**Survey drone with stabilised laser scanner**

**Who and why**
- Survey crews map quarries, banks and power lines where a vehicle can't go. They need a multirotor drone with a three-axis gimbal that carries a mapping laser scanner.

**Payload**
- Up to 1.5 kg, held by two 1/4-20 screws 56 mm apart.
- Standard payload: a scanner of 90 × 81 × 44 mm and 620 g with a 100° fan, plus its inertial unit.
- Nothing of the craft may stand in the fan, on any heading, with up to 15° of roll.
- Pan without end at 50°/s. Tilt from level ahead, through straight down, to 25° behind. Roll 30° each way. Roll and tilt at 80°/s.
- At most 30 % of the rotors' shake may reach the payload in hover.

**Flight**
- Uses the crews' 22.2 V, 5 Ah packs: 148 × 48 × 46 mm, 675 g each.
- Hovers for 0.16 h at 1,100 W with the standard payload.
- Lands under control after the loss of any one rotor.
- Survives a touchdown at 1 m/s.

**Size and mass**
- Ready to fly within 1.15 × 1.15 m and 0.6 m high, for the back of a van.
- At most 9 kg at take-off.

**Environment and service**
- Outdoors in dry weather, with dust, dew and wet grass.
- The gimbal comes off for service without opening the airframe.

**Business**
- 30 craft a year.
- Build cost below €6,000 without scanner and inertial unit, tooling included.

---

**What the brief asks in numbers**

- Energy: one pack holds 111 Wh. With 80 % used, that hovers for 111 × 0.8 / 1,100 = 0.08 h, so the craft needs two.
- Mass: I size the power for 6.5 kg. The tally of pieces comes to about 7.2 kg, and about 7.8 kg with the heaviest payload. Structure is worked at 7.4 kg.
- Landing: at 1 m/s I estimate 220 N on a foot. Three feet give 660 N / 7.4 kg = 89 m/s².

**Staying up on seven rotors, inside 1.15 m**

1. *Eight rotors in four coaxial pairs.* A quadcopter that loses a rotor can't balance. Eight 380 mm propellers in a flat ring need a motor radius of at least 497 mm and are about 1.3 m wide. Stacked in pairs on an 880 mm diagonal, they measure 1,002 mm across. The lower rotors work in the upper ones' wash, which costs some power.
2. *Thrust reserve.* Eight motors at 19 A draw 3,370 W. Thrust rises with power to the 2/3, so 6.5 × (3,370 / 1,100)^⅔ gives about 13.7 kg. With one rotor dead, its arm and the opposite one give 1.7 kg each and the other two 3.4 kg each: 10.3 kg in all.
3. *Arms of 25 × 23 mm carbon tube.* Full thrust is 34 N per arm, 332 mm beyond the outer clamp: 11 N m over 435 mm³, or 26 MPa. Phase leads run inside.
4. *Arm tip.* A 4 mm plate is bonded and pinned into a slotted plug and carries both motors back to back. Two tube clamps per tip would push the motors further apart.

**One joint for every tube**

5. *A moulded collar.* Arms, legs and gimbal all use the same tube, so one slit collar of glass-filled nylon serves 47 places. That is 1,410 a year, enough to pay for one small mould. Milled clamps at that number would eat the cost aim.
6. *Plates of carbon laminate.* Aluminium sheet costs less to buy and cut, and the 9 kg limit allows it, but the hover time doesn't. The flat plates fill 277 cm³, so 1.6 instead of 2.8 g/cm³ saves 0.3 kg. Two kinds stay 7075 sheet: the battery floor, which holds the pan axis by countersunk screws, and the leg plates, which are bent. Centre plates are 1.5 mm, gimbal plates 2 mm, and floor, tray and legs 2.5 mm.

**Keeping the legs out of the fan**

7. *Legs on the gimbal.* Legs fixed to the airframe would cross a forward-looking fan as the gimbal pans. Mine turn with the pan axis. The two front legs stand 60° either side of straight ahead, outside the fan's 50°. The price is that every landing goes through the pan bearings.
8. *Leg shape.* Two lattice plates stand 30 mm apart at the boom and 4 mm at the foot, set over by two 3.6° bends and tied by a spacer at 113 mm height. I estimate buckling at 435 N straight up and 260 N with drag.

**Keeping the rotors' shake from the scanner**

9. *Soft battery floor.* Packs and gimbal (4.3 kg) hang together on four posts between eight gel bushes of 6 N/mm. Against the 2.9 kg above, the moving mass is 4.3 × 2.9 / 7.2 = 1.73 kg, and √(48,000 / 1.73) / 2π = 27 Hz. Hover is at roughly 63 to 83 Hz, so without damping 1 / ((63 / 27)² − 1) = 0.23 passes. Isolating the scanner alone would need bushes about half as stiff, and it would sway against its own gimbal.

**Turning three axes**

10. *Servo and belt.* Direct-drive motors have no play, but at this torque they are large and heavy. A 0.8 N m servo with a 16-to-64-tooth belt gives 3.2 N m and 400 / 4 = 100°/s on roll and tilt. I count on 1.2 N m lasting and 3 N m peak. All three axes share belt, pinion and 61.7 mm centres.

| Axis | Need | How |
|---|---|---|
| Tilt | 0.5 N m | 1.8 kg at 0.1 m to 100°/s in 0.1 s, plus 1.5 kg off balance by 9.4 mm |
| Roll | 0.95 N m | 2.4 kg at 0.15 m, same start |
| Pan | 0.6 N m | 3 kg at 0.2 m to 60°/s in 0.2 s |

11. *Balance.* Slots move the payload 8 mm up or down, 5 mm fore or aft and 8 mm sideways from the middle. The cross tube slides in its saddle to balance roll.
12. *Bearings and shafts.* Pan runs on two flanged 20 × 32 × 7 bearings, roll on two of 8 × 22 × 7 and tilt on pairs of 8 × 16 × 5. The yoke hangs about 130 mm ahead of the roll shaft's shoulder. In a landing, 2.4 × 89 = 214 N makes 28 N m, or 560 MPa in 8 mm. That rules out aluminium; hardened and tempered 42CrMo4 yields near 750 MPa. The roll bearings stand 29 mm apart, so the front one sees 28 / 0.029 + 214 N = 1.2 kN. The tilt size is rated near 0.7 kN static, the roll size near 1.4 kN, and both fit the same shaft.
13. *Sensing and stops.* Potentiometers read roll and tilt, and a ring encoder reads pan after the belt. Software stops roll at 35° and tilt at −90° and +30°. Rubber-sleeved posts stand 2° beyond.

**Power and leads**

14. A board with heavy copper shares the packs out to eight 40 A speed controllers, with a fuse for each outlet. A 12-way slip ring passes supply, commands and GPS signals, with three 2 A ways per pole for a 2 A load.
15. Leads cross the roll axis in a slack loop and pass the tilt axis close to its centre.

**Making 30 a year**

- Tube clamps: injection moulded.
- Load-carrying plates: routed from carbon laminate. The battery floor is milled from 7075 sheet and anodised; tip plates, saddle, tilt bars and propeller caps are 6061. Leg plates are laser-cut from 7075 sheet, bent and painted.
- Crown plate, radio and fuse shelves and potentiometer brackets: routed phenolic laminate.
- Posts, bearing housings, spindle, shafts: turned. Both bearing seats of a housing are one through bore.
- Pulleys and pinions: milled, so they need no gear cutter.
- Dome: vacuum formed in ASA. Payload housing, pack stops, leg spacers: sintered PA12, with no tooling.
- Bought: motors, propellers, controllers, servos, belts, bearings, tubes, radios, packs, fasteners.

**Assembly and service**

1. Bolt both yoke sides to the cradle, which lines up the tilt shafts. Tighten the corner collars last.
2. Build the hub round the pan housing. Add drop tube, roll housing, yoke and legs.
3. Build the arms with their motors.
4. Fit power board, controllers and posts to the lower plate, then arms and upper plate, deck, pack fuses and battery floor.
5. Hang the pan belt round the spindle, lower this into the pan bearings and fit encoder ring and nut.
6. Fit and balance the payload. Strap in the packs, close the dome, and fit the propellers last, before the packs are plugged in.

In service, once the packs are out, the gimbal and battery floor part from the airframe at one plug and four screws under the posts.

**Check against the brief**

- Payload 1.5 kg on 1/4-20 screws: met in drive torque, at most 0.95 N m against 1.2 N m lasting; landing is judged below.
- Clear fan: worked clear at tilts of −90°, −45°, 0° and 30° with up to 20° of roll; between these, to be tested.
- Axis ranges: met; pan endless, tilt −90° to +30°, roll 35° each way.
- Axis speeds: 60°/s pan and 100°/s roll and tilt by rating; to be tested under load.
- Shake: 23 % by calculation, against 30 %. The gel's damping and sideways stiffness and the floor's rocking have to be worked in; then to be tested.
- Packs: met; two fit side by side under one strap, with 149 mm between the end stops.
- Hover: 222 × 0.8 / 1,100 = 0.16 h at 6.5 kg. At 7.2 kg, power grows to about 1,280 W and time falls to 0.14 h. Missed until another 0.7 kg comes out. It must come out of legs, fittings and leads; which of them can be lighter has to be worked out, and a new tally must show it.
- One rotor lost: 10.3 kg of thrust against about 7.8 kg, provided 1,100 W does lift 6.5 kg; to be tested.
- Touchdown at 1 m/s: not shown. The legs take 220 N against an estimated 260 N with drag, and the front roll bearing sees about 1.2 kN against a static rating near 1.4 kN. One foot alone puts 220 N × 282 mm = 62 N m on the pan bearings, or 2.1 kN each against about 2.3 kN. Just 26 N of outward drag at the foot, 273 mm below, uses up the rest, so these bearings must be larger or further apart. The sums must be redone at 7.8 kg, and with the notch at the roll shaft's shoulder. Drop tests must show how much the legs soften this.
- Size: met, 1,002 × 1,002 × 530 mm within 1,150 × 1,150 × 600 mm.
- Take-off mass: met, about 7.8 kg at most by tally, against 9 kg; to be weighed.
- Weather: shielded bearings and a dome; to be tested. The gimbal joints have no seals and its boards are bare; rubber-sealed bearings and coated boards must go in.
- Gimbal removal: met, by one plug and four screws with the dome and centre plates left closed.
- Cost: not costed; parts and tooling must be priced against €6,000 before release. The shared collar, common belt drive and sintered payload housing serve it; the carbon plates work against it.
- Other trade-offs: the packs have no protection circuit, since one could cut the rotors in flight. Each of the craft's two pack leads has a 200 A fuse on a shelf under an arm, within 0.2 m of its plug; that stretch stays unfused and needs a protective sleeve, not yet in the model. The fuse carries all 8 × 19 = 152 A, in case the other pack drops out, and opens on a short, which I estimate at 22.2 V / 20 mΩ = 1.1 kA from each pack. The plugs are good for only 60 A lasting and 100 A in bursts, so one pack alone needs a larger plug. The packs are in parallel, so a short in flight can open both fuses and drop the craft. That stays open: a power board split between the packs has to be worked out. The gimbal has no brakes, and must stay near level on the ground; what holds it there without power is still to be settled.

The model below is still 0.7 kg too heavy, and its pan bearings and pack plugs have too little reserve. I won't release it until that is put right.

design.py (build123d, millimetres) builds the pieces and their assembly, and ends with product, the parts list, where each made piece names the folder of its shop programs. Its other words: bodies: what moves as one, the first standing still; joins: how the copies of a body hold; joints: a tree, each at 0 in the pose drawn; stops: copies that meet at the end of a range; couples: gears, screws, belts and cables; cables: drawn only; order: each copy with the way it comes from, and how far; show: about six seconds of the product at work; yearly: how many are made in a year; spec: the ratings, loads, sizes and flows of such a product; drives: what moves each axis; tools: tool points with their payload; balances: it walks, flies, swims or balances; tolerances: datums, sizes and fits that matter, by piece. Part 1 of 3:

FILE: design.py
"""Coaxial octocopter with a three-axis belt gimbal on its own legs, carrying a laser scanner."""

import math
from collections import defaultdict

from build123d import *


# ---------------------------------------------------------------- tubes, clamps, plates
TUBE_D, TUBE_BORE = 25, 23
CLAMP_H, CLAMP_W, CLAMP_WEB, CLAMP_SPAN, CLAMP_GAP, PIN_DRAFT = 15, 7, 2.8, 32, 1.2, 0.15
THIN, THICK, STOUT, METAL = 1.5, 2, 2.5, 4  # centre plates; gimbal and motor plates; floor, tray and legs; saddle and tip plates
FACE = CLAMP_H + THICK  # tube axis to the outside of a gimbal plate
EDGE = CLAMP_SPAN / 2 + 5.5  # tube axis to the edge of a clamp plate
HOLE, SINK_D, TAP_DRILL, TAP_DEPTH, DRILL_DEPTH = 3.2, 6.8, 2.5, 8, 10  # M3
SPACER, POST_D, PCB = 3, 6, 1.6
EDGE_BREAK = 0.3  # chamfered on both faces of the battery floor and leg plates; carbon plates are sanded along their edges
PLUG_D = TUBE_BORE - 0.15  # leaves a glue line
TIE_W, TIE_T, TIE_ROOM = 2.5, 1, 8  # cable ties and the bundle in them

# ---------------------------------------------------------------- airframe
ARM_Z, MOTOR_R = 382, 440
ARM_ANGLES = (45, 135, 225, 315)
FRONT_ARMS = (225, 315)
ARM_FROM, ARM_TO = 50, 406
SLEEVE_FROM, SLEEVE_TO = 172, 358
ROOT_CLAMPS = (58, 108)
CENTRE_R = 119
LOWER_Z, UPPER_Z = ARM_Z - CLAMP_H - THIN, ARM_Z + CLAMP_H + THIN  # outer faces of the centre plates
BAYS = (0, 90, 180, 270)
ESC_AT, ESC_SIZE = (81, 26), (42, 25, 8)
POWER_SIZE, POWER_FLAT, POWER_HOLES, POWER_WAY = 88, 40, 52, 7
PACK_PADS, ESC_PADS, AUX_PADS = (20, 6), (38, 4.5, 13), (2.5, 14)  # solder points of the power board
PACK_WIRE, ESC_WIRE = 4.5, 2  # their plated holes
PACK_LEAD, LEAD_WAYS, LEAD_WAY_D = 4, (99, 6), 7  # the pack leads leave the lower plate through strain-relief bushings
RIM_BAR = 9  # what the windows leave of the lower plate's edge
DECK_POST, DECK_HOLES = 12, 64  # the posts stand close to the arms' inner clamps
DECK_Z = UPPER_Z + DECK_POST + THIN
DOME_Z, DOME_R, DOME_H, DOME_WALL, DOME_LIP = 396.5, 126, 65, 1.2, (1.7, 2.5)
DOME_TOP = DOME_Z + DOME_H
DOME_POSTS = [(-34, 8), (34, 8)]  # behind the mast, so that the dome and its compass fit one way round only
CROWN_Z = DOME_TOP - DOME_WALL - THICK  # underside of the plate that carries the mast
DOME_POST = CROWN_Z - UPPER_Z
SEAL_T, SEAL_FITTED = 1.2, 1.05  # rubber washers on the dome, whose formed outside is not exact
DOME_LEADS, DOME_LEAD_D = [(14, -21), (-14, 21)], 6
MAST_D, MAST_FOOT, MAST_SOCKET, MAST_ROD, MAST_CUP = 4, 16, 8, 46, 10
MAST_BASE, MAST_WAY = 12, 12.6  # the foot passes through the dome and stands on the crown plate
MAST_PIN, MAST_PIN_AT, MAST_PIN_HOLE = (2, 6), (0, -4), 2.05  # a dowel keeps the compass's heading
RADIO_R = 166

# ---------------------------------------------------------------- arm tip and rotors
TIP_R, EAR_R, TANG_W = 25, 31, 20
TIP_FLANGE, TIP_PLUG, TIP_SLOT = 2, 28, 22
TIP_PIN, TIP_PIN_Z, TIP_PIN_Y = 16, 13, 6.2  # two pins side by side
TIP_SLOT_W, PIN_SEAT, PIN_HOLE = METAL + 0.2, 2.98, 3.1  # the plate is bonded in, and the pins are tight in the plug
TIP_WAY, TIP_WAY_D, TIP_WAY_EDGE, PHASE_D = 6.7, 7, 0.3, 2.8  # a chamfered hole for each motor's three 16 AWG phases
TIP_FACE = MOTOR_R - ARM_TO - TIP_FLANGE  # motor axis to the plug
MOTOR_D, MOTOR_H, MOTOR_PCD = 45, 35, 25
MOTOR_SEAT = METAL / 2 + THICK
PROP_R, PROP_PITCH, PROP_HUB, PROP_RISE = 190, 127, 5, 4.5
PROP_SCREWS, ADAPTER_SCREWS = 12, 15
ADAPTER_BASE, ADAPTER_H, ADAPTER_STUD = 5, 10, 19
UPPER_BLADES, LOWER_BLADES = (18, 151, 68, 81), (117, 168, 78, 116)
BLADE = [(6, 15, 4.4), (16, 19, 3.8), (30, 29, 3.2), (48, 40, 3), (70, 42, 2.8), (100, 38, 2.4), (130, 31, 2), (160, 23, 1.5), (180, 16, 1.1), (PROP_R, 8, 0.7)]  # radius, chord, thickness

# ---------------------------------------------------------------- battery cage
CAGE, CAGE_POST_D = 118, 8
FLOOR_Z, FLOOR_WAY = 306, 24.5
NECK_D, GEL_HOLE, GEL_D, GEL_FITTED, M6_WASHER = 6, 9.5, 13, 8, 1.6  # a gel bush above and below the floor on each post
CAGE_NECK = STOUT + 2 * GEL_FITTED + M6_WASHER
CAGE_POST = LOWER_Z - FLOOR_Z + GEL_FITTED
PACK, PACK_Y, PAD = (148, 48, 46), 27, 2
PACK_Z = FLOOR_Z + STOUT + PAD
RIB_W, RIB_H, RIB_FROM, RIB_SCREWS, PACK_LIP = 2 * PACK_Y - PACK[1], 11, 20, (24.5, 70), (4, 44, 4)  # stops between and at the ends of the packs
STRAP_W, STRAP_T, STRAP_SLOT, STRAP_BAR, STRAP_LAPS = 18, 1.2, 4.4, 3.2, (34, 26)  # laps at the front and at the rear
STRAP_Y = PACK_Y + PACK[1] / 2

# ---------------------------------------------------------------- belt drives, alike on all three axes
BELT_PITCH, BELT_W, BELT_C = 3, 6, 61.7  # HTD 252-3M
PULLEY_TEETH, PINION_TEETH, TOOTH_W, RIM = 64, 16, 7, 1
GROOVE_D, GROOVE_IN = 1.9, 0.2
PULLEY_R, PINION_R = (n * BELT_PITCH / 2 / math.pi - 0.38 for n in (PULLEY_TEETH, PINION_TEETH))
PULLEY_RIM_R, PINION_RIM_R, RECESS_R = 33, 9.5, 27
SERVO_HOLES = [(x, y) for x in (-14.75, 34.75) for y in (-5, 5)]  # standard servo case
SERVO_TAB, SPLINE_TOP, PINION_Z = 2.5, 11.5, 7.8
SPLINE_TEETH, SPLINE_D, SPLINE_ROOT, SPLINE_PLAY = 25, 5.9, 5.36, 0.04  # standard servo spline
TEETH_Z = CLAMP_H + PINION_Z
SHAFT_D, SEAT_D, BEARING_W, BEARING_LIP = 8, 16, 5, 1.1  # F688 bearings, on tilt
CARTRIDGE_D, SPIGOT_D, SPIGOT, PLAY, SEAT_GRIP, SLIDE = 21, 19, 2, 0.05, 0.015, 0.02  # seats N7; the journals slide in
BEARING_Z = CLAMP_H + SPIGOT + BEARING_LIP
ROLL_SEAT_D, ROLL_BEARING_W, ROLL_LIP = 22, 7, 1.5  # F608 bearings, as the yoke hangs far ahead of them in a landing
ROLL_CARTRIDGE_D, ROLL_SPIGOT_D, ROLL_SPIGOT = 28, 26, BEARING_Z - CLAMP_H - ROLL_LIP  # their flanges sink into the plates, so that roll and tilt share one shaft
FLOAT = 0.3  # the second bearing of a housing stops on the spacer with its flange clear, so that nothing is clamped through the balls
SHOULDER_D, FLANGE_D, FLANGE_PCD, FLANGE_T, FLANGE_Z, PILOT = 10.5, 25, 18, 4, 25, 3
HUB_D, HUB_END, PULLEY_WEB, SET_SCREW_Z = 18, 39.5, 2, 37.3
SHAFT_END, SHAFT_TAP, HUB_WALL, HUB_LAND = 30, 10, (30.7, 32.2), 0.8  # an end screw draws the pulley and the inner rings against the shaft's shoulder
KEY, KEY_Z, KEY_SEAT, KEYWAY = (2, 10), 23.9, SHAFT_D / 2 - 1.2, 5.3  # parallel key DIN 6885 2 x 2
POT_SHAFT, POT_FLAT, POT_POST, POT_POST_R, POT_SPREAD = 6, 2.5, 26.5, 39, 75
BUSH_D = 9.5  # 3/8-32 panel bushing
STOP_POST, BUFFER_D, BUFFER_L = 11.5, 8, 10  # end stops of roll and tilt: posts in rubber sleeves

# ---------------------------------------------------------------- carrier and legs
BOOM_Z, BOOM_FROM, BOOM_TO = 273, 26, 192
BOOM_ANGLES = (90, 210, 330)
HUB_CLAMPS, HUB_END_R, LEG_CLAMPS = (42, 72), 78, (147, 187)
PAN_SHAFT, PAN_SEAT, PAN_W, PAN_LIP = 20, 32, 7, 1.5  # F6804 bearings
PAN_HOUSING_D, PAN_SPIGOT_D, PAN_PILOT_D, PAN_FLANGE_D, PAN_PCD = 38, 36, 24, 42, 34
PAN_BEARING_Z = CLAMP_H + SPIGOT + PAN_LIP
PAN_TEETH_Z, PAN_THREAD = TEETH_Z - SPACER, 8
SLIP_RING_D, SLIP_FLANGE, SLIP_PCD = 12.5, (24, 1.5), 18
ENCODER_RING, ENCODER_HEAD, ENCODER_GAP, ENCODER_HOLES = (39, 3), (24, 10, 5), 0.7, 17  # reads the pan angle itself, after the belt
ENCODER_Y = ENCODER_RING[0] / 2 + ENCODER_GAP + ENCODER_HEAD[1] / 2
PAN_SERVO, CONTROL_BAY, VIDEO_AT = 30, 150, (95, -30)
CONTROL_AT, CONTROL_SIZE, CONTROL_HOLES = 67, (56, 66), (48, 58)
CONTROL_PLUGS = {"supply": (22, 13), "command": (-23, 13.5), "pan": (-23, -1), "roll": (-13, -27), "tilt": (0, -27), "roll angle": (13, -27), "tilt angle": (23, -16.5), "gyro": (23, -3.5),
                 "pan angle": (-23, -14), "payload": (-11, 27), "video": (3, 27), "spare": (14, 27)}
LEG_TOP, LEG_KNEE, LEG_ANKLE, LEG_BRACE, LEG_TIP = 254, 246, 38, 113, (271, 282, 1)
BRACE_H, BRACE_HOLES = 8, (221, 235)  # a spacer ties the two plates of a leg together at the brace
LEG_STRUT, LEG_BEND_R, FOOT_T = 5.5, 10, 4
FOOT_HOLES = [(273.5, 8), (266.5, 24)]
DROP_Y, DROP_FROM, DROP_TO = 119, 112, 260
TEE_BOOM, TEE_DROP = (-17, 17), (-25, -51)

# ---------------------------------------------------------------- yoke and cradle
ROLL_Z, ROLL_CLAMPS, ROLL_PINION, ROLL_SERVO, ROLL_POT = 92, (34, 70), 52, -90, 150  # the axis runs through the centre of mass of what it carries
ROLL_RANGE, ROLL_STOP_R = (-37, 37), 20
CABLE_EYE = (-31, 60)
YOKE_X, YOKE_Z, YOKE_HALF, CROSS_TUBE, SIDE_TUBE = -24, 108, 146, 312, 120
YOKE_RISE = YOKE_Z - ROLL_Z
CROSS_Y = DROP_Y - FLANGE_Z - METAL - CLAMP_H
SADDLE_CLAMPS = (-31, -22, 22, 31)  # the cross tube slides in them to balance roll
CORNER_CROSS, CORNER_SIDE = (-42, -17), (-27, -53)
TILT_Y, TILT_DROP, TILT_CLAMPS, TILT_PINION, TILT_POT = -45, 24, (18, 50), 190, 15
TILT_Z, TILT_SERVO = YOKE_Z - TILT_DROP, TILT_PINION - 90  # the servo stands across the belt, so that a key reaches its four screws
TILT_RANGE, TILT_STOP_R = (-92, 32), 25.5  # the scanner looks down at 0 and ahead at -90
STANDOFF_AT = (-21, 4)
BAR_T, BAR_W, BAR_TOP, BAR_END, BAR_HOLES = 6, 16, 88, -20, (52, 74)
CHEEK_X = YOKE_HALF - FLANGE_Z - BAR_T - SPACER - THICK  # inner faces
CHEEK_NOTCH, NOTCH_SIDE = 4.5, 3  # in the corner plates' front edge, for a cheek that is raised in its slots and tilted ahead
BALANCE_UP, BALANCE_AFT, BALANCE_ACROSS = 16, 10, 16  # the slots in which the payload is slid to balance it
INSERT_L, INSERT_FLANGE, INSERT_SCREWS = 9, 1.5, 12
SENSOR_AT, SENSOR_SIZE, SENSOR_HOLES, SENSOR_PLUG = (23, 26), (24, 40), 32, (-7, 0)
BOX, BOX_Z, BOX_WALL, LID_T, BOX_REBATE, SILL = (145, 84, 98), 16, 2, 1.5, (13, 24), 4
BOX_AT = (-4, -4)  # the payload's own origin, ahead of and below the tilt axis
TRAY_Y, RAIL_Z = BOX[1] / 2, 38
RAIL_AT = (BOX_AT[0] + TRAY_Y + STOUT + CLAMP_H, BOX_AT[1] + RAIL_Z)
TRAY_CLAMPS, TRAY_SCREWS = (-90, 90), [(-4, -4), (52, -4)]  # 1/4-20 camera screws
LID_SCREWS = [(-44, 57), (-7, 50), (-28, -11), (65, 18)]
SCANNER_SCREWS = [(41, 0), (65, -14)]
TOP_SOCKETS, TOP_PLUGS, SIDE_SOCKETS, SOCKET_Y = (-28, -3), (31, 52), (22, -4), -28
WINDOW_X, WINDOW = 28, (40, 60, 4)
SCAN_FAN, SCAN_PIVOT, SCAN_BEAM = 100, 10, 3  # the beam swings across the track, in an upright plane, about a point this far inside the optics
SCAN_SPREAD, SCAN_EDGE = 2 * math.tan(math.radians(SCAN_FAN / 2)), SCAN_BEAM / math.cos(math.radians(SCAN_FAN / 2))
OPTICS = math.ceil(SCAN_PIVOT * SCAN_SPREAD + SCAN_EDGE), 48
SCAN_SLOT = math.ceil((SCAN_PIVOT + BOX_WALL) * SCAN_SPREAD + SCAN_EDGE), 50  # in the floor of the box; it passes the whole fan
SCANNER_X, SCANNER_TOP, LOGGER_WAY, LOGGER_HOLE = (-21, 68.5), 9, (-18, 0), 7  # the scanner lies low in its box, over the window
IMU, IMU_AT, IMU_FOOT, IMU_HOLES = (41, 29, 22), (2, 14), (44, 3), [(-16, -18), (16, -18), (0, 18)]
IMU_SPIGOT, IMU_STUD, ROOF_WAY, ROOF_GAP = (4.5, 1.5), 6, 9, 2  # the inertial unit stands on the scanner, by posts that pass through the roof


# ================================================================ drawing helpers
def polar(r, angle):
    return r * math.cos(math.radians(angle)), r * math.sin(math.radians(angle))


def turned(points, angle, about=(0, 0)):
    """Points (x, y, ...) turned about the origin, then moved to a place."""
    c, s = polar(1, angle)
    return [(about[0] + x * c - y * s, about[1] + x * s + y * c, *more) for x, y, *more in points]


def square(x, y=None):
    return [(a * x / 2, b * (y or x) / 2) for a, b in ((1, 1), (-1, 1), (-1, -1), (1, -1))]


def ring(d, count=4, start=45):
    return [polar(d / 2, start + 360 * k / count) for k in range(count)]


def bolts(stations, angle=0, about=(0, 0)):
    """Bolt holes of the clamps on a tube that runs at this angle."""
    return turned([(s, side * CLAMP_SPAN / 2) for s in stations for side in (-1, 1)], angle, about)


class Outline(BaseSketchObject):
    """A polygon with round corners; a corner (x, y, r) has a radius of its own."""

    def __init__(self, corners, radius=4, mode=Mode.ADD):
        spots, arcs = [Vector(c[0], c[1]) for c in corners], []
        for k, p in enumerate(spots):
            r = corners[k][2] if len(corners[k]) > 2 else radius
            a, b = (spots[k - 1] - p).normalized(), (spots[(k + 1) % len(spots)] - p).normalized()
            half = math.acos(a.dot(b)) / 2
            back = r / math.tan(half)
            arcs.append((p + a * back, p + (a + b).normalized() * (r / math.sin(half) - r), p + b * back))
        edges = [e for k, arc in enumerate(arcs) for e in (Edge.make_line(arcs[k - 1][2], arc[0]), Edge.make_three_point_arc(*arc))]
        face = Face(Wire(edges))
        super().__init__(face if face.normal_at().Z > 0 else -face, mode=mode)


def window(corners, radius=3):
    Outline(corners, radius, mode=Mode.SUBTRACT)


def holes(spots, d=HOLE):
    with Locations(*spots):
        Circle(d / 2, mode=Mode.SUBTRACT)


def slots(spots, travel, angle=0, d=HOLE):
    with Locations(*spots):
        SlotCenterToCenter(travel, d, rotation=angle, mode=Mode.SUBTRACT)


def section(points):
    """The half section (r, z) of a round piece."""
    return Face(Wire.make_polygon([(r, 0, z) for r, z in points]))


def solid_section(outside):
    return section([(0, outside[0][1]), *outside, (0, outside[-1][1])])


def rod(d, z0, z1, mode=Mode.ADD):
    with Locations((0, 0, min(z0, z1))):
        Cylinder(d / 2, abs(z1 - z0), align=(Align.CENTER, Align.CENTER, Align.MIN), mode=mode)


def bore(d, z0, z1):
    rod(d, z0, z1, Mode.SUBTRACT)


def block(x0, x1, y0, y1, z0, z1, mode=Mode.ADD):
    with Locations((x0, y0, z0)):
        Box(x1 - x0, y1 - y0, z1 - z0, align=Align.MIN, mode=mode)


def tapped(z, way, depth=TAP_DEPTH):
    """A blind M3 hole from z, up (1) or down (-1)."""
    bore(3, z, z + way * depth)
    bore(TAP_DRILL, z, z + way * (depth + DRILL_DEPTH - TAP_DEPTH))


def step(d, z0, z1, low=0.0, high=0.0):
    """One diameter of a turned outside, with its chamfers."""
    r = d / 2
    return [(r - low, z0)] * bool(low) + [(r, z0 + low), (r, z1 - high)] + [(r - high, z1)] * bool(high)


# ================================================================ the tube clamp, used throughout
CLAMP_BOSS = 3.7


def make_tube_clamp():
    """A collar, slit on one side. Both bolts hold it between the plates, and the one across the slit draws it shut."""
    on_end = (Align.CENTER, Align.CENTER, Align.MIN)
    with BuildPart() as p:
        with BuildSketch():
            Rectangle(CLAMP_W, CLAMP_SPAN)
        extrude(amount=CLAMP_H, taper=1)
        Cylinder(CLAMP_H + 0.3, 2 * CLAMP_W, rotation=(0, 90, 0), mode=Mode.INTERSECT)
        with BuildSketch():
            Rectangle(CLAMP_WEB, CLAMP_SPAN)
        extrude(amount=CLAMP_H, taper=1)
        with Locations(*bolts([0])):
            Cone(CLAMP_BOSS, CLAMP_BOSS - 0.25, CLAMP_H, align=on_end)
            Cone(HOLE / 2, HOLE / 2 + PIN_DRAFT, CLAMP_H, align=on_end, mode=Mode.SUBTRACT)
        Cylinder(TUBE_D / 2, 2 * CLAMP_W, rotation=(0, 90, 0), mode=Mode.SUBTRACT)
        web = [f for f in p.faces().filter_by(GeomType.PLANE) if abs(f.normal_at().X) > 0.9 and abs(f.center().X) < CLAMP_WEB / 2]
        fillet([e for f in web for e in f.edges().filter_by(GeomType.LINE, reverse=True)], 0.8)
        mirror(about=Plane.XY)
        block(-CLAMP_W, CLAMP_W, 0, CLAMP_SPAN, -CLAMP_GAP / 2, CLAMP_GAP / 2, Mode.SUBTRACT)
    return p.part


CAP_PLUG, CAP_BORE, CAP_HOLLOW = 6, 10, 19
CAP_OUTSIDE = step(PLUG_D, -CAP_PLUG, 0, low=0.5) + step(TUBE_D, 0, 2, high=0.8)


def make_tube_cap():
    with BuildPart() as p:
        revolve(solid_section(CAP_OUTSIDE), Axis.Z)
        Hole(CAP_BORE / 2)
        bore(CAP_HOLLOW, -CAP_PLUG, 0)
    return p.part


def post_outside(length):
    return step(POST_D, 0, length, 0.3, 0.3)


def post(length):
    """A round standoff, tapped M3 from both ends, or right through if it is short."""
    with BuildPart() as p:
        revolve(solid_section(post_outside(length)), Axis.Z)
        if length < 2 * DRILL_DEPTH:
            Hole(3 / 2)
        else:
            tapped(0, 1)
            tapped(length, -1)
    return p.part


def make_deck_post():
    return post(DECK_POST)


def make_dome_post():
    return post(DOME_POST)


def make_standoff():
    return post(2 * CLAMP_H)


def make_bracket_post():
    return post(POT_POST)


def make_stop_post():
    return post(STOP_POST)


# ================================================================ airframe
ROOT_HOLES = [h for a in ARM_ANGLES for h in bolts(ROOT_CLAMPS, a)]
LEAD_HOLES = square(2 * LEAD_WAYS[0], 2 * LEAD_WAYS[1])


def oblong(x0, x1, y0, y1):
    return [(x0, y0), (x1, y0), (x1, y1), (x0, y1)]


def make_lower_plate():
    x, y = ESC_AT
    with BuildPart() as p:
        with BuildSketch():
            Circle(CENTRE_R)
            holes(ROOT_HOLES + square(CAGE) + square(POWER_HOLES))
            holes(LEAD_HOLES, LEAD_WAY_D)
            window([c for a in BAYS for c in turned([(44, -19), (44, 19), (19, 19)], a)], 6)  # under the power board
            for a in BAYS:  # cooling air between and under the speed controllers
                window(turned(oblong(56, CENTRE_R - RIM_BAR if a % 180 else LEAD_WAYS[0] - 8, -10, 10), a), 6)
                for side in (-1, 1):
                    window(turned(oblong(x - 14, x + 14, side * y - 6, side * y + 6), a), 5)
        extrude(amount=THIN)
    return p.part


def make_upper_plate():
    with BuildPart() as p:
        with BuildSketch():
            Circle(CENTRE_R)
            holes(ROOT_HOLES + DOME_POSTS + square(DECK_HOLES))
            holes([(0, 0)], 50)  # signal leads
            for a in ARM_ANGLES:
                window(turned(oblong(68, 98, -11, 11), a), 6)
            for a in BAYS:
                window(turned([(48, -13), (98, -53), (112, 0, 40), (98, 53), (48, 13)], a), 6)
        extrude(amount=THIN)
    return p.part


def make_deck():
    ear = DECK_HOLES / 2
    quarter = [(24, 18), (ear + 6, ear - 3), (ear + 3, ear + 6), (20, 48), (18, 68)]
    half = quarter + [(-x, y) for x, y in quarter[::-1]]
    with BuildPart() as p:
        with BuildSketch():
            Outline(half + turned(half, 180), 4)
            holes(square(DECK_HOLES))
            slots([(0, -ear), (0, ear)], 26, d=12)
        extrude(amount=THIN)
    return p.part


def make_crown_plate():
    with BuildPart() as p:
        with BuildSketch():
            Outline(square(80, 30), 6)
            holes([(0, 0), *DOME_POSTS])
            holes([MAST_PIN_AT], MAST_PIN_HOLE)
        extrude(amount=THICK)
    return p.part


def make_radio_plate():
    with BuildPart() as p:
        with BuildSketch():
            Outline(square(28, 2 * EDGE))
            holes(bolts([0]))
        extrude(amount=THICK)
    return p.part


def dome_body(inset=0.0, skirt=0.0):
    """The dome as a solid, its skin moved in by inset and its flared lip carried on below the rim."""
    corners = [Vector(0, DOME_H), Vector(58, DOME_H), Vector(DOME_R - 8, DOME_H - 7), Vector(DOME_R - DOME_LIP[0], DOME_LIP[1]), Vector(DOME_R, 0)]
    normals = [(b - a).normalized().cross(Vector(0, 0, 1)) for a, b in zip(corners, corners[1:])]
    moves = [normals[0], *((a + b) / (1 + a.dot(b)) for a, b in zip(normals, normals[1:])), normals[-1]]
    line = [c + m * inset for c, m in zip(corners, moves)]
    line[-1] += (line[-1] - line[-2]) * ((line[-1].Y + skirt) / (line[-2].Y - line[-1].Y))
    with BuildPart() as p:
        with BuildSketch(Plane.XZ) as s:
            Polygon((0, -skirt), *line[::-1])
            for corner, radius in ((line[1], 280 - inset), (line[2], 45 - inset), (line[3], 4 + inset)):
                fillet(s.vertices().sort_by_distance(corner)[0], radius)
        revolve(axis=Axis.Z)
    return p.part


def make_dome():
    outside, inside = dome_body(), dome_body(DOME_WALL, 1)
    with BuildPart() as p:
        add(outside)
        add(inside, mode=Mode.SUBTRACT)
        Hole(MAST_WAY / 2)
        with Locations(*DOME_POSTS):
            Hole(3.4 / 2)
        with Locations(*DOME_LEADS):
            Hole(DOME_LEAD_D / 2)
    return p.part


THUMB_D, THUMB_H, THUMB_SHANK = 8, 15, 9  # the head is knurled
THUMB_OUTSIDE = step(3, -THUMB_SHANK, -1.5, 0.4) + step(2.3, -1.5, 0) + step(THUMB_D, 0, THUMB_H, high=0.8)


def make_thumb_screw():
    with BuildPart() as p:
        revolve(solid_section(THUMB_OUTSIDE), Axis.Z)
    return p.part


MAST_FOOT_OUTSIDE = step(MAST_BASE, 0, 4) + step(7, 6.5, MAST_FOOT, high=0.5)
MAST_CUP_OUTSIDE = step(7, 0, MAST_CUP - 2, 0.5) + step(30, MAST_CUP - 2, MAST_CUP)


def make_mast_foot():
    with BuildPart() as p:
        revolve(solid_section(MAST_FOOT_OUTSIDE), Axis.Z)
        Hole(3 / 2)
        bore(MAST_D + 0.1, MAST_FOOT - MAST_SOCKET, MAST_FOOT)
        with Locations(MAST_PIN_AT):
            bore(MAST_PIN_HOLE, 0, MAST_PIN[1] - THICK)
    return p.part


def make_mast_cup():
    with BuildPart() as p:
        revolve(solid_section(MAST_CUP_OUTSIDE), Axis.Z)
        bore(MAST_D + 0.1, 0, MAST_SOCKET - 1)
    return p.part


CAGE_POST_OUTSIDE = step(NECK_D, 0, CAGE_NECK, 0.3) + step(CAGE_POST_D, CAGE_NECK, CAGE_POST, high=0.3)


def make_cage_post():
    with BuildPart() as p:
        revolve(solid_section(CAGE_POST_OUTSIDE), Axis.Z)
        tapped(0, 1)
        tapped(CAGE_POST, -1)
    return p.part


def floor_windows(reach):
    """They also let a key through to the screws that tension the pan belt."""
    for a in (0, 180):
        window(turned([(29, -14), (reach - 6, 19 - reach), (reach, 19 - reach), (reach, reach - 19), (reach - 6, reach - 19), (29, 14)], a), 3)


RIB_HOLES = [(side * x, 0) for side in (-1, 1) for x in RIB_SCREWS]


def make_battery_floor():
    inner = STRAP_Y + STRAP_T - STRAP_SLOT / 2
    with BuildPart() as p:
        with BuildSketch():
            Outline(square(PACK[0], CAGE + 20), 12)
            holes(square(CAGE), GEL_HOLE)
            holes([(0, 0)], FLOOR_WAY)
            holes(RIB_HOLES)
            slots([(0, side * y) for side in (-1, 1) for y in (inner, inner + STRAP_SLOT + STRAP_BAR)], STRAP_W, d=STRAP_SLOT)  # the strap goes round the bar between them
            floor_windows(66)
            for a in (90, 270):
                window(turned([(26, -13), (43, -30), (43, 30), (26, 13)], a), 3)
                for side in (-1, 1):
                    window(turned([(48, 17 * side), (48, 35 * side), (63, 48 * side), (63, 17 * side)], a), 3)
        extrude(amount=STOUT)
        with Locations(*[(x, y, STOUT) for x, y in ring(PAN_PCD)]):
            CounterSinkHole(HOLE / 2, SINK_D / 2, counter_sink_angle=90)
    return p.part


def make_battery_pad():
    with BuildPart() as p:
        with BuildSketch():
            Outline(square(PACK[0] - 8, 2 * STRAP_Y - 6), 6)
            holes([(0, 0)], FLOOR_WAY)
            floor_windows(60)
            for a in (0, 180):
                window(turned(oblong(RIB_FROM - 0.5, PACK[0], -RIB_W / 2 - 0.5, RIB_W / 2 + 0.5), a), 1)
        extrude(amount=PAD)
    return p.part


def make_pack_stop():
    """A rib that keeps the packs apart, with a lip across their ends; a pack is lifted over the lip once the strap is slack."""
    end, (thick, wide, high) = PACK[0] / 2 + 0.5, PACK_LIP
    with BuildPart() as p:
        block(RIB_FROM, end + thick, -RIB_W / 2, RIB_W / 2, 0, RIB_H)
        chamfer(p.edges().group_by(Axis.Z)[-1], 1.5)
        block(end, end + thick, -wide / 2, wide / 2, 0, PAD + high)
        chamfer(p.edges().filter_by(Axis.Y).filter_by_position(Axis.Z, PAD + high, PAD + high).group_by(Axis.X)[-1], 2)
        with Locations(*[(x, 0) for x in RIB_SCREWS]):
            bore(2.3, 0, RIB_H - 2.5)
    return p.part


POWER_OUTLINE = [c for a in BAYS for c in turned([(POWER_SIZE / 2, side * POWER_FLAT / 2) for side in (-1, 1)], a)]


def make_power_board():
    with BuildPart() as p:
        with BuildSketch():
            Polygon(*POWER_OUTLINE)
            holes(square(POWER_HOLES))
            holes([(0, 0)], POWER_WAY)
            holes(square(2 * PACK_PADS[0], 2 * PACK_PADS[1]), PACK_WIRE)
            holes([at for a in BAYS for at in turned([(ESC_PADS[0], side * y) for side in (-1, 1) for y in ESC_PADS[1:]], a)], ESC_WIRE)
        extrude(amount=PCB)
    return p.part


# ================================================================ arm tip
TIP_PINS = [(-TIP_FACE - TIP_PIN_Z, side * TIP_PIN_Y) for side in (-1, 1)]
TIP_PLUG_OUTSIDE = step(PLUG_D, -TIP_PLUG, -TIP_FLANGE, 0.6) + step(TUBE_D, -TIP_FLANGE, 0, high=0.5)


def make_tip_plug():
    with BuildPart() as p:
        revolve(solid_section(TIP_PLUG_OUTSIDE), Axis.Z)
        Box(TIP_SLOT_W, 2 * TUBE_D, 2 * TIP_SLOT, mode=Mode.SUBTRACT)
        with Locations(*[Pos(side * TIP_WAY, 0, z) * Rot(turn, 0, 0) for side in (-1, 1) for z, turn in ((0, 0), (-TIP_PLUG, 180))]):
            CounterSinkHole(TIP_WAY_D / 2, TIP_WAY_D / 2 + TIP_WAY_EDGE, counter_sink_angle=90)
        with Locations(*[Location((0, side * TIP_PIN_Y, -TIP_PIN_Z), (0, 90, 0)) for side in (-1, 1)]):
            Hole(PIN_SEAT / 2)
    return p.part


def eared_disc(tang=False):
    with BuildSketch() as s:
        Circle(TIP_R)
        for a in (45, 135):
            SlotCenterToCenter(2 * EAR_R, 9, rotation=a)
        if tang:
            Outline([(0, -TANG_W / 2), (0, TANG_W / 2), (0.5 - TIP_FACE - TIP_SLOT, TANG_W / 2), (0.5 - TIP_FACE - TIP_SLOT, -TANG_W / 2)], 2)
        fillet([v for v in s.vertices() if abs(math.hypot(v.X, v.Y) - TIP_R) < 0.01], 2.2)
        holes(ring(2 * EAR_R))
    return s.sketch


def make_tip_plate():
    shape = eared_disc(tang=True)
    with BuildPart() as p:
        extrude(shape, amount=METAL)
        Hole((MOTOR_PCD + 12) / 2)  # room for the heads of the motor screws
        with Locations(*TIP_PINS):
            Hole(PIN_HOLE / 2)
    return p.part


def make_motor_plate():
    shape = eared_disc()
    with BuildPart() as p:
        extrude(shape, amount=THICK)
        with BuildSketch():
            with PolarLocations(0, 4):
                Outline([(9, -3), (20, -10), (20, 10), (9, 3)], 2.5)  # cooling air
        extrude(amount=THICK, mode=Mode.SUBTRACT)
        Hole(10 / 2)
        with Locations(*ring(MOTOR_PCD)):
            Hole(HOLE / 2)
    return p.part


ADAPTER_OUTSIDE = (step(21, 0, ADAPTER_BASE) + step(18, ADAPTER_BASE, ADAPTER_H) + step(6, ADAPTER_H, ADAPTER_H + ADAPTER_STUD, high=0.7))
ADAPTER_PILOT, FLUTE_D = 4.5, 6


def make_propeller_adapter():
    with BuildPart() as p:
        revolve(solid_section(ADAPTER_OUTSIDE), Axis.Z)  # M6 stud
        bore(4, 0, ADAPTER_PILOT)
        with Locations(*ring(ADAPTER_SCREWS, 2, 90)):
            Hole(HOLE / 2)
            bore(FLUTE_D, ADAPTER_BASE, ADAPTER_H)
    return p.part


def make_propeller_cap():
    with BuildPart() as p:
        with BuildSketch():
            Circle(10)
            holes(ring(PROP_SCREWS, 2, 0))
        extrude(amount=THICK)
    return p.part


# ================================================================ belt drives
def grooves(teeth, radius):
    return ring(2 * (radius - GROOVE_IN), teeth, 0)


def toothed(teeth, radius):
    """Round-bottomed grooves for a 3 mm HTD belt."""
    with BuildSketch() as s:
        Circle(radius)
        holes(grooves(teeth, radius), GROOVE_D)
    return s.sketch


def spline(play=0.0):
    return [polar(((SPLINE_ROOT if k % 2 else SPLINE_D) + play) / 2, 180 * k / SPLINE_TEETH) for k in range(2 * SPLINE_TEETH)]


def make_pinion():
    teeth = toothed(PINION_TEETH, PINION_R)
    with BuildPart() as p:
        extrude(teeth, amount=TOOTH_W)
        rod(2 * PINION_RIM_R, TOOTH_W, TOOTH_W + RIM)
        with BuildSketch():
            Polygon(*spline(SPLINE_PLAY), align=None)  # for the 25-tooth servo spline
        extrude(amount=SPLINE_TOP - PINION_Z, mode=Mode.SUBTRACT)
        Hole(HOLE / 2)
    return p.part


def make_pulley():
    teeth, low, top = toothed(PULLEY_TEETH, PULLEY_R), BEARING_Z - TEETH_Z, HUB_END - TEETH_Z
    with BuildPart() as p:
        extrude(teeth, amount=TOOTH_W)
        rod(2 * PULLEY_RIM_R, -RIM, 0)
        bore(2 * RECESS_R, PULLEY_WEB - RIM, TOOTH_W)
        rod(HUB_D, low + HUB_LAND, top)
        rod(SHOULDER_D, low, 0)
        Hole(HOLE / 2)
        bore(SHAFT_D, low, HUB_WALL[0] - TEETH_Z)
        bore(POT_SHAFT, HUB_WALL[1] - TEETH_Z, top)  # takes the head of the end screw, and the potentiometer's shaft over it
        block(0, KEYWAY, -KEY[0] / 2, KEY[0] / 2, low, top, Mode.SUBTRACT)
        with Locations(Location((0, 0, SET_SCREW_Z - TEETH_Z), (0, -90, 0))):
            bore(3, 0, HUB_D / 2)
    return p.part


PAN_LIGHTENING = [c for k, c in enumerate(ring(43, 12, 15)) if k % 3 != 1], 9


def make_pan_pulley():
    teeth = toothed(PULLEY_TEETH, PULLEY_R)
    with BuildPart() as p:
        extrude(teeth, amount=TOOTH_W)
        rod(2 * PULLEY_RIM_R, -RIM, 0)
        Hole(PAN_PILOT_D / 2)
        with Locations(*ring(PAN_PCD)):
            Hole(3 / 2)
        with Locations(*PAN_LIGHTENING[0]):
            Hole(PAN_LIGHTENING[1] / 2)
    return p.part


def housing_outside(d, spigot, depth=SPIGOT):
    return step(spigot - PLAY, -CLAMP_H - depth, -CLAMP_H, 0.3) + step(d, -CLAMP_H, CLAMP_H) + step(spigot - PLAY, CLAMP_H, CLAMP_H + depth - FLOAT, high=0.3)


def housing(d, spigot, seat, depth=SPIGOT):
    """Both bearing seats are one bore, with a lead-in at each end."""
    end, r = CLAMP_H + depth, (seat - SEAT_GRIP) / 2
    with BuildPart() as p:
        revolve(section(housing_outside(d, spigot, depth) + [(r + 0.3, end - FLOAT), (r, end - FLOAT - 0.3), (r, 0.3 - end), (r + 0.3, -end)]), Axis.Z)
    return p.part


def make_bearing_cartridge():
    return housing(CARTRIDGE_D, SPIGOT_D, SEAT_D)


def make_roll_cartridge():
    return housing(ROLL_CARTRIDGE_D, ROLL_SPIGOT_D, ROLL_SEAT_D, ROLL_SPIGOT)


def make_pan_housing():
    return housing(PAN_HOUSING_D, PAN_SPIGOT_D, PAN_SEAT)


SPACERS = {"gimbal": (SHOULDER_D, SHAFT_D + 0.2, 2 * (BEARING_Z - BEARING_W)), "pan": (PAN_SHAFT + 3, PAN_SHAFT + 0.5, 2 * (PAN_BEARING_Z - PAN_W)),
           "roll": (SHOULDER_D, SHAFT_D + 0.2, 2 * (BEARING_Z - ROLL_BEARING_W))}  # outside, bore, length


def bearing_spacer(d, inside, length):
    """Lies between the inner rings, so that nut or screw doesn't clamp through the balls."""
    with BuildPart() as p:
        rod(d, -length / 2, length / 2)
        Hole(inside / 2)
    return p.part


def make_gimbal_bearing_spacer():
    return bearing_spacer(*SPACERS["gimbal"])


def make_pan_bearing_spacer():
    return bearing_spacer(*SPACERS["pan"])


def make_roll_bearing_spacer():
    return bearing_spacer(*SPACERS["roll"])


def shaft_outside(end):
    return (step(SHAFT_D - SLIDE, -FLANGE_Z - PILOT, -FLANGE_Z, 0.4) + step(FLANGE_D, -FLANGE_Z, FLANGE_T - FLANGE_Z)
            + step(SHOULDER_D, FLANGE_T - FLANGE_Z, -BEARING_Z) + step(SHAFT_D - SLIDE, -BEARING_Z, end, high=0.4))


def flanged_shaft(end):
    with BuildPart() as p:
        revolve(solid_section(shaft_outside(end)), Axis.Z)
        with Locations(*ring(FLANGE_PCD)):
            Hole(3 / 2)
    return p.part


IDLE_END = BEARING_Z - 0.3


def make_drive_shaft():
    blank = flanged_shaft(SHAFT_END)
    with BuildPart() as p:
        add(blank)
        tapped(SHAFT_END, -1, SHAFT_TAP)
        with BuildSketch(Plane.YZ.offset(KEY_SEAT)):
            with Locations((0, KEY_Z)):
                SlotOverall(KEY[1], KEY[0], rotation=90)
        extrude(amount=KEY[0], mode=Mode.SUBTRACT)
    return p.part


def make_idle_shaft():
    blank = flanged_shaft(IDLE_END)
    with BuildPart() as p:
        add(blank)
        tapped(IDLE_END, -1)
    return p.part


NUT_Z = -PAN_BEARING_Z - ENCODER_RING[1]
SPINDLE_TOP, SPINDLE_END = FLOOR_Z - BOOM_Z, NUT_Z - PAN_THREAD
SPINDLE_OUTSIDE = (step(PAN_SHAFT - SLIDE, SPINDLE_END, NUT_Z - 1, 0.7) + step(PAN_SHAFT - 1.6, NUT_Z - 1, NUT_Z + 1)
                   + step(PAN_SHAFT - SLIDE, NUT_Z + 1, PAN_BEARING_Z) + step(PAN_PILOT_D - PLAY, PAN_BEARING_Z, PAN_TEETH_Z + TOOTH_W, 0.3)
                   + step(PAN_FLANGE_D, PAN_TEETH_Z + TOOTH_W, SPINDLE_TOP))
SPINDLE_BORE, SLIP_HOLES = SLIP_RING_D + 0.1, ring(SLIP_PCD, 3, 0)
SLIP_SEAT = SPINDLE_TOP - SLIP_FLANGE[1]  # the slip ring's flange is sunk, so that its screws lie under the top of the floor


def make_pan_spindle():  # M20 x 1 for a KM4 nut
    with BuildPart() as p:
        revolve(solid_section(SPINDLE_OUTSIDE), Axis.Z)
        Hole(SPINDLE_BORE / 2)
        with Locations(*ring(PAN_PCD)):
            Hole(HOLE / 2)
        bore(FLOOR_WAY, SLIP_SEAT, SPINDLE_TOP)
        with Locations(*SLIP_HOLES):
            tapped(SLIP_SEAT, -1)
    return p.part


def pot_posts(first):
    return [polar(POT_POST_R, first), polar(POT_POST_R, first + POT_SPREAD)]


def make_potentiometer_bracket():
    with BuildPart() as p:
        with BuildSketch() as s:
            Circle(12)
            for a in (0, POT_SPREAD):
                with Locations(polar(POT_POST_R / 2, a)):
                    SlotCenterToCenter(POT_POST_R, 10, rotation=a)
            fillet([v for v in s.vertices() if abs(math.hypot(v.X, v.Y) - 12) < 0.01], 1.7)
            holes(pot_posts(0))
            holes([(0, 0)], BUSH_D + 0.1)
        extrude(amount=THICK)
    return p.part


def servo_seat(pinion, heading):
    """Window and slots for a servo, which slides toward or away from the pulley to tension the belt."""
    at = polar(BELT_C, pinion)
    window(turned([(-11.2, -11), (31.2, -11), (31.2, 11), (-11.2, 11)], heading, at), 2)
    slots(turned(SERVO_HOLES, heading, at), 1, pinion)


# ================================================================ carrier and legs
HUB_HOLES = [h for a in BOOM_ANGLES for h in bolts(HUB_CLAMPS, a)]
HUB_SIDE = HUB_END_R / 2 + EDGE * math.sin(math.radians(60))  # centre to the long edges
CONTROL_SCREWS = turned(turned(square(*CONTROL_HOLES), 0, (CONTROL_AT, 0)), CONTROL_BAY)
ENCODER_SCREWS = ring(ENCODER_HOLES, 2, 0)


def hub_corner(angle):
    return turned([(HUB_END_R, -EDGE), (HUB_END_R, EDGE)], angle)


def hub_lobe(angle, half, reach):
    return turned([(HUB_SIDE, -half), (reach, -half), (reach, half), (HUB_SIDE, half)], angle)


def hub_cuts():
    holes(HUB_HOLES)
    holes([(0, 0)], PAN_SPIGOT_D)
    window([(-8, -27), (-32, -51), (32, -51), (8, -27)], 4)
    for a in BOOM_ANGLES:
        window(turned(oblong(48, 66, -11, 11), a), 4)


def make_upper_hub_plate():
    rear, left, right = map(hub_corner, BOOM_ANGLES)
    with BuildPart() as p:
        with BuildSketch():
            Outline(rear + left + right + hub_lobe(PAN_SERVO, 17, BELT_C + 42))
            hub_cuts()
            window(turned([(28, -8), (50, -26), (50, 26), (28, 8)], CONTROL_BAY), 4)
            servo_seat(PAN_SERVO, PAN_SERVO)
        extrude(amount=THICK)
    return p.part


def make_lower_hub_plate():
    rear, left, right = map(hub_corner, BOOM_ANGLES)
    x, y = VIDEO_AT
    shelf = turned([(x - 25, -EDGE - 4.6), (x - 25, y - 9), (x + 25, y - 9), (x + 25, y + 9), (HUB_END_R, y + 9)], BOOM_ANGLES[2])
    with BuildPart() as p:
        with BuildSketch():
            Outline(rear + hub_lobe(CONTROL_BAY, CONTROL_SIZE[1] / 2 + 2, CONTROL_AT + CONTROL_SIZE[0] / 2 + 1) + left
                    + [(shelf[1][0] - 4, -HUB_SIDE)] + shelf[1:] + right[1:] + hub_lobe(PAN_SERVO, 13, BELT_C - 13), 3)
            hub_cuts()
            holes(CONTROL_SCREWS + turned(ENCODER_SCREWS, 0, (0, ENCODER_Y)))
            window(turned([(28, -8), (50, -24), (87, -24), (87, 24), (50, 24), (28, 8)], CONTROL_BAY), 4)
            window(turned([(27, -8), (42, -18), (42, 18), (27, 8)], PAN_SERVO), 4)
        extrude(amount=THICK)
    return p.part


def make_gimbal_board():
    with BuildPart() as p:
        with BuildSketch():
            Rectangle(*CONTROL_SIZE)
            holes(square(*CONTROL_HOLES))
        extrude(amount=PCB)
    return p.part


def leg_edge(z, outer):
    """Radius of the leg's inner (0) or outer (1) edge at a height."""
    top = LEG_CLAMPS[outer] + (4.5 if outer else -4.5)
    return top + (LEG_TIP[outer] - top) * (LEG_TOP - z) / (LEG_TOP - LEG_TIP[2])


def leg_lattice(flat=lambda z: z):
    """The leg seen from the side; flat gives the place of each height in the blank."""
    inner, outer = (lambda z: (leg_edge(z, 0) + LEG_STRUT, z)), (lambda z: (leg_edge(z, 1) - LEG_STRUT, z))
    diagonal = lambda z, side: (LEG_CLAMPS[0] + 2 + 0.63 * (LEG_TOP - z) + side * 2.9, z)
    laid = lambda corners: [(r, flat(z), *more) for r, z, *more in corners]
    left, right, top = leg_edge(LEG_TOP, 0), leg_edge(LEG_TOP, 1), BOOM_Z + CLAMP_SPAN / 2 + 4.5
    with BuildSketch() as s:
        Outline(laid([(left, top, 4.5), (left, LEG_TOP, 8), (LEG_TIP[0], LEG_TIP[2], 2), (LEG_TIP[1], LEG_TIP[2], 2), (right, LEG_TOP, 8), (right, top, 4.5),
                      (right - 9, top), (right - 12, top - 2.5), (left + 12, top - 2.5), (left + 9, top)]), 3)
        window(laid([(left + 6, BOOM_Z + 12), (left + 6, BOOM_Z - 12), (right - 6, BOOM_Z - 12), (right - 6, BOOM_Z + 12)]), 5)
        window(laid([(*diagonal(LEG_TOP - 2, 1), 1.5), (*outer(129), 1), outer(LEG_TOP - 2)]), 3)
        window(laid([(*inner(238), 1), inner(LEG_BRACE + BRACE_H / 2), diagonal(LEG_BRACE + BRACE_H / 2, -1)]), 2)
        window(laid([inner(LEG_BRACE - BRACE_H / 2), inner(30), outer(30), outer(LEG_BRACE - BRACE_H / 2)]), 1.5)
        holes(laid(bolts(LEG_CLAMPS, 0, (0, BOOM_Z)) + FOOT_HOLES + [(r, LEG_BRACE) for r in BRACE_HOLES]))
    return s.sketch


LEG_LEAN = math.degrees(math.atan((CLAMP_H - FOOT_T / 2) / (LEG_KNEE - LEG_ANKLE)))


def leg_plate(side):
    """Bent in from the clamps to the foot."""
    lattice = Plane.XZ * leg_lattice()
    with BuildPart() as p:
        with BuildSketch(Plane.YZ) as s:
            shift = STOUT / 2 * math.tan(math.radians(LEG_LEAN / 2))
            near = [(CLAMP_H, 300), (CLAMP_H, LEG_KNEE + shift), (FOOT_T / 2, LEG_ANKLE + shift), (FOOT_T / 2, -5)]
            far = [(y + STOUT, z - 2 * shift) for y, z in near]
            Polygon(*[(side * y, z) for y, z in near + far[::-1]])
            for (y, z), radius in zip(near[1:3] + far[1:3], (LEG_BEND_R, LEG_BEND_R + STOUT, LEG_BEND_R + STOUT, LEG_BEND_R)):
                fillet(s.vertices().sort_by_distance((side * y, z, 0))[0], radius)
        extrude(amount=300, dir=(1, 0, 0))
        extrude(lattice, amount=2 * CLAMP_H, both=True, mode=Mode.INTERSECT)
    return p.part


def make_left_leg_plate():
    return leg_plate(1)


def make_right_leg_plate():
    return leg_plate(-1)


def brace_seats(side):
    """At the screws of the brace, on the inside of a leg plate, with z out through it."""
    middle = (FOOT_T + STOUT) / 2 + (LEG_BRACE - LEG_ANKLE) * math.tan(math.radians(LEG_LEAN))
    return [Pos(r, side * middle, LEG_BRACE) * Rot(-side * (90 + LEG_LEAN), 0, 0) * Pos(0, 0, -STOUT / 2) for r in BRACE_HOLES]


def make_leg_spacer():
    with BuildPart() as p:
        block(BRACE_HOLES[0] - 5, BRACE_HOLES[1] + 5, -CLAMP_H, CLAMP_H, LEG_BRACE - BRACE_H / 2 - 0.5, LEG_BRACE + BRACE_H / 2 + 0.5)
        fillet(p.edges().filter_by(Axis.Y), 3)
        for side in (1, -1):
            split(bisect_by=Plane(brace_seats(side)[0]), keep=Keep.BOTTOM)
            with Locations(*brace_seats(side)):
                bore(4, -6, 0)  # brass inserts
    return p.part


def make_foot():
    with BuildPart() as p:
        with BuildSketch():
            Outline([(leg_edge(z, outer), z) for z, outer in ((30, 0), (0, 0), (0, 1), (30, 1))], 2)
            holes(FOOT_HOLES)
        extrude(amount=FOOT_T)
    return p.part


def make_tee_plate():
    with BuildPart() as p:
        with BuildSketch():
            Outline([(EDGE, EDGE), (-EDGE, EDGE), (-EDGE, TEE_DROP[1] - 5.5), (EDGE, TEE_DROP[1] - 5.5)], 5)
            holes(bolts(TEE_BOOM) + bolts(TEE_DROP, 90))
            window(square(22), 5)
            window(turned(square(20, 16), 0, (0, sum(TEE_DROP) / 2)), 5)
        extrude(amount=THICK)
    return p.part


ROLL_TOP, ROLL_STOP = ROLL_CLAMPS[1] + 5.5, (0, ROLL_STOP_R)


def roll_cuts():
    holes(bolts(ROLL_CLAMPS, 90))
    holes([(0, 0)], ROLL_SPIGOT_D)
    window(turned(square(18, 22), 0, (0, sum(ROLL_CLAMPS) / 2)), 5)

def make_roll_plate():
    x, y = CABLE_EYE
    eye = [(-EDGE, y + 2.5, 1.7), (x + 5, y + 2.5, 1.7), (x + 2, y + 5.5), (x - 5.5, y + 5.5, 5), (x - 5.5, y - 5.5, 5), (x + 2, y - 5.5), (x + 5, y - 2.5, 1.7), (-EDGE, y - 2.5, 1.7)]
    wing = [(EDGE, 28), (50, 56), (50, 118), (38, 118), (23, 106), (20, ROLL_TOP)]  # carries the regulator
    with BuildPart() as p:
        with BuildSketch():
            Outline([(-EDGE, 8), (-12, -18, 10), (12, -18, 10), (EDGE, 8), *wing, (-EDGE, ROLL_TOP), *eye])
            roll_cuts()
            holes([ROLL_STOP])
            holes([CABLE_EYE], 6)
        extrude(amount=THICK)
    return p.part


def make_roll_drive_plate():
    with BuildPart() as p:
        with BuildSketch():
            Outline([(-EDGE, 32), (-40, 23, 5), (-32, -36, 5), (14, -15, 10), (53, 8), (53, 69), (EDGE, ROLL_TOP), (-EDGE, ROLL_TOP)])
            roll_cuts()
            holes(pot_posts(ROLL_POT))
            window([(-31, 12), (-26, -21), (-17, -16), (-17, 12)], 3)
            servo_seat(ROLL_PINION, ROLL_SERVO)
        extrude(amount=THICK)
    return p.part


# ================================================================ yoke
def make_saddle():
    """The sides of its notch meet the roll stop."""
    x, notch = SADDLE_CLAMPS[-1] + 5.5, ROLL_STOP_R * math.sin(math.radians(ROLL_RANGE[1])) + BUFFER_D / 2
    half = [(x, YOKE_RISE - EDGE), (x, YOKE_RISE + EDGE), (notch, YOKE_RISE + EDGE), (notch, 10.5, 4)]
    with BuildPart() as p:
        with BuildSketch():
            Outline([(0, -14, 20), *half, *[(-a, *more) for a, *more in half[::-1]]], 5)
            holes(ring(FLANGE_PCD))
            holes(bolts(SADDLE_CLAMPS, 0, (0, YOKE_RISE)), 3)
            holes([(0, 0)], SHAFT_D)
        extrude(amount=METAL)
    return p.part


def make_corner_plate():
    inner, front, cheek = CORNER_CROSS[0] - 5.5, CORNER_SIDE[1] - 5.5, CHEEK_X - YOKE_HALF
    notch = [(cheek - NOTCH_SIDE, -EDGE, 2), (cheek, CHEEK_NOTCH - EDGE, 3)]
    with BuildPart() as p:
        with BuildSketch():
            Outline([(EDGE, -EDGE), (-10, EDGE), (inner, EDGE), (inner, -EDGE), *notch, (-EDGE, -EDGE - 4), (-EDGE, front), (EDGE, front)], 5)
            holes(bolts(CORNER_CROSS) + bolts(CORNER_SIDE, 90))
            window([(-37, 10), (-37, -10), (-8, -10), (-2, -22), (13, -22), (-11, 10)], 3)
            window(turned(square(20, 16), 0, (0, sum(CORNER_SIDE) / 2)), 5)
        extrude(amount=THICK)
    return p.part


PIVOT_BACK = [(TILT_CLAMPS[1] + 5.5, TILT_DROP - EDGE), (TILT_CLAMPS[1] + 5.5, TILT_DROP + EDGE)]
BAR_ASIDE = math.degrees(math.asin((BAR_W + BUFFER_D) / 2 / TILT_STOP_R))  # from the middle of the tilt bar to a stop that it touches
TILT_STOPS = [polar(TILT_STOP_R, 90 + end + way * BAR_ASIDE) for end, way in zip(TILT_RANGE, (-1, 1))]


def pivot_cuts():
    holes(bolts(TILT_CLAMPS, 0, (0, TILT_DROP)) + [STANDOFF_AT])
    holes([(0, 0)], SPIGOT_D)
    window(turned(square(20, 24), 0, (sum(TILT_CLAMPS) / 2, TILT_DROP + 2)), 5)


def make_pivot_plate():
    with BuildPart() as p:
        with BuildSketch():
            Outline([(-11, -14, 10), (29, -19), (31, TILT_DROP - EDGE), *PIVOT_BACK, (10, TILT_DROP + EDGE), (-26, 16, 4), (-26, 0)], 5)
            pivot_cuts()
            holes(TILT_STOPS)
            window([(-14, 16), (13, 16), (13, 38)], 3)
        extrude(amount=THICK)
    return p.part


def make_tilt_drive_plate():
    nose = turned([(24, -15), (40, -15), (40, 15), (-20, 15), (-20, -15), (-3, -15)], TILT_SERVO, polar(BELT_C, TILT_PINION))
    with BuildPart() as p:
        with BuildSketch():
            Outline([(14, -14, 10), (24, TILT_DROP - EDGE), *PIVOT_BACK, (-5, TILT_DROP + EDGE), (-28, 22), *nose])
            pivot_cuts()
            holes(pot_posts(TILT_POT))
            servo_seat(TILT_PINION, TILT_SERVO)
            window([(-43, -5), (-28, -5), (-28, 13), (-45, 12)], 3)
            window([(-18, 16), (12, 16), (12, 32), (-3, 32)], 3)
        extrude(amount=THICK)
    return p.part


# ================================================================ cradle
def make_tilt_bar():
    w, hub = BAR_W / 2, FLANGE_D / 2 + 1
    with BuildPart() as p:
        with BuildSketch():
            Outline([(w, BAR_END), (hub, -8), (hub, 10), (w, 20), (w, BAR_TOP), (-w, BAR_TOP), (-w, 20), (-hub, 10), (-hub, -8), (-w, BAR_END)], 6)
            holes(ring(FLANGE_PCD))
            holes([(0, 0)], SHAFT_D)
            slots([(0, 31)], 20, 90, 8)
            holes([(0, sum(BAR_HOLES) / 2)], 9)
        extrude(amount=BAR_T)
        with Locations(*[(0, z, BAR_T) for z in BAR_HOLES]):  # the balance screws go in from outside, above the tilt housing
            CounterSinkHole(HOLE / 2, SINK_D / 2, counter_sink_angle=90)
    return p.part


def make_cheek():
    y, z = RAIL_AT
    with BuildPart() as p:
        with BuildSketch():
            Outline([(-8, 30), (18, 4), (30, 4), (y + 13, z - 12), (y + 13, z + 12), (24, BAR_TOP), (-8, BAR_TOP)], 6)
            slots([(0, h) for h in BAR_HOLES], BALANCE_UP, 90)
            slots(turned(ring(INSERT_SCREWS, 2, 90), 0, RAIL_AT), BALANCE_AFT)
            holes(turned(ring(SENSOR_HOLES, 2, 90), 0, SENSOR_AT))
            window([(9, 50), (y - 1, 50), (21, BAR_TOP - 7), (9, BAR_TOP - 7)], 4)
            window([(8, 28), (19, 17), (37, 19), (37, 35), (8, 35)], 3)
        extrude(amount=THICK)
    return p.part


INSERT_OUTSIDE = step(PLUG_D, -INSERT_L, 0, 0.6) + step(TUBE_D, 0, INSERT_FLANGE)


def make_tube_insert():
    with BuildPart() as p:
        revolve(solid_section(INSERT_OUTSIDE), Axis.Z)
        with Locations(*ring(INSERT_SCREWS, 2, 90)):
            Hole(3 / 2)
    return p.part


def make_tray():
    x, z, (left, low), (right, _) = TRAY_CLAMPS[1] + 5.5, RAIL_Z, *TRAY_SCREWS
    with BuildPart() as p:
        with BuildSketch():
            Outline([(x, z + EDGE), (-x, z + EDGE), (-x, z - EDGE), (-56, z - EDGE), (left - 17, low - 10), (right + 17, low - 10), (80, z - EDGE), (x, z - EDGE)], 5)
            holes(bolts(TRAY_CLAMPS, 0, (0, z)))
            slots(TRAY_SCREWS, BALANCE_ACROSS, d=6.6)
            for at in (-54, 0, 54):
                window(turned(square(46, 26), 0, (at, z)), 6)
            window(oblong(left + 17, right - 17, low - 3, z - 20), 6)
        extrude(amount=STOUT)
    return p.part


def make_gyro_board():
    with BuildPart() as p:
        with BuildSketch():
            Rectangle(*SENSOR_SIZE)
            holes(ring(SENSOR_HOLES, 2, 90))
        extrude(amount=PCB)
    return p.part


BOX_TOP, BOX_BOTTOM, BOX_FRONT = BOX_Z + BOX[2] / 2, BOX_Z - BOX[2] / 2, LID_T - BOX[1] / 2
LID_LEFT, BOX_BASE = BOX_REBATE[0] - BOX[0] / 2, BOX_BOTTOM - SILL
IMU_POSTS, IMU_POST = turned(IMU_HOLES, 0, IMU_AT), BOX_TOP + ROOF_GAP - SCANNER_TOP
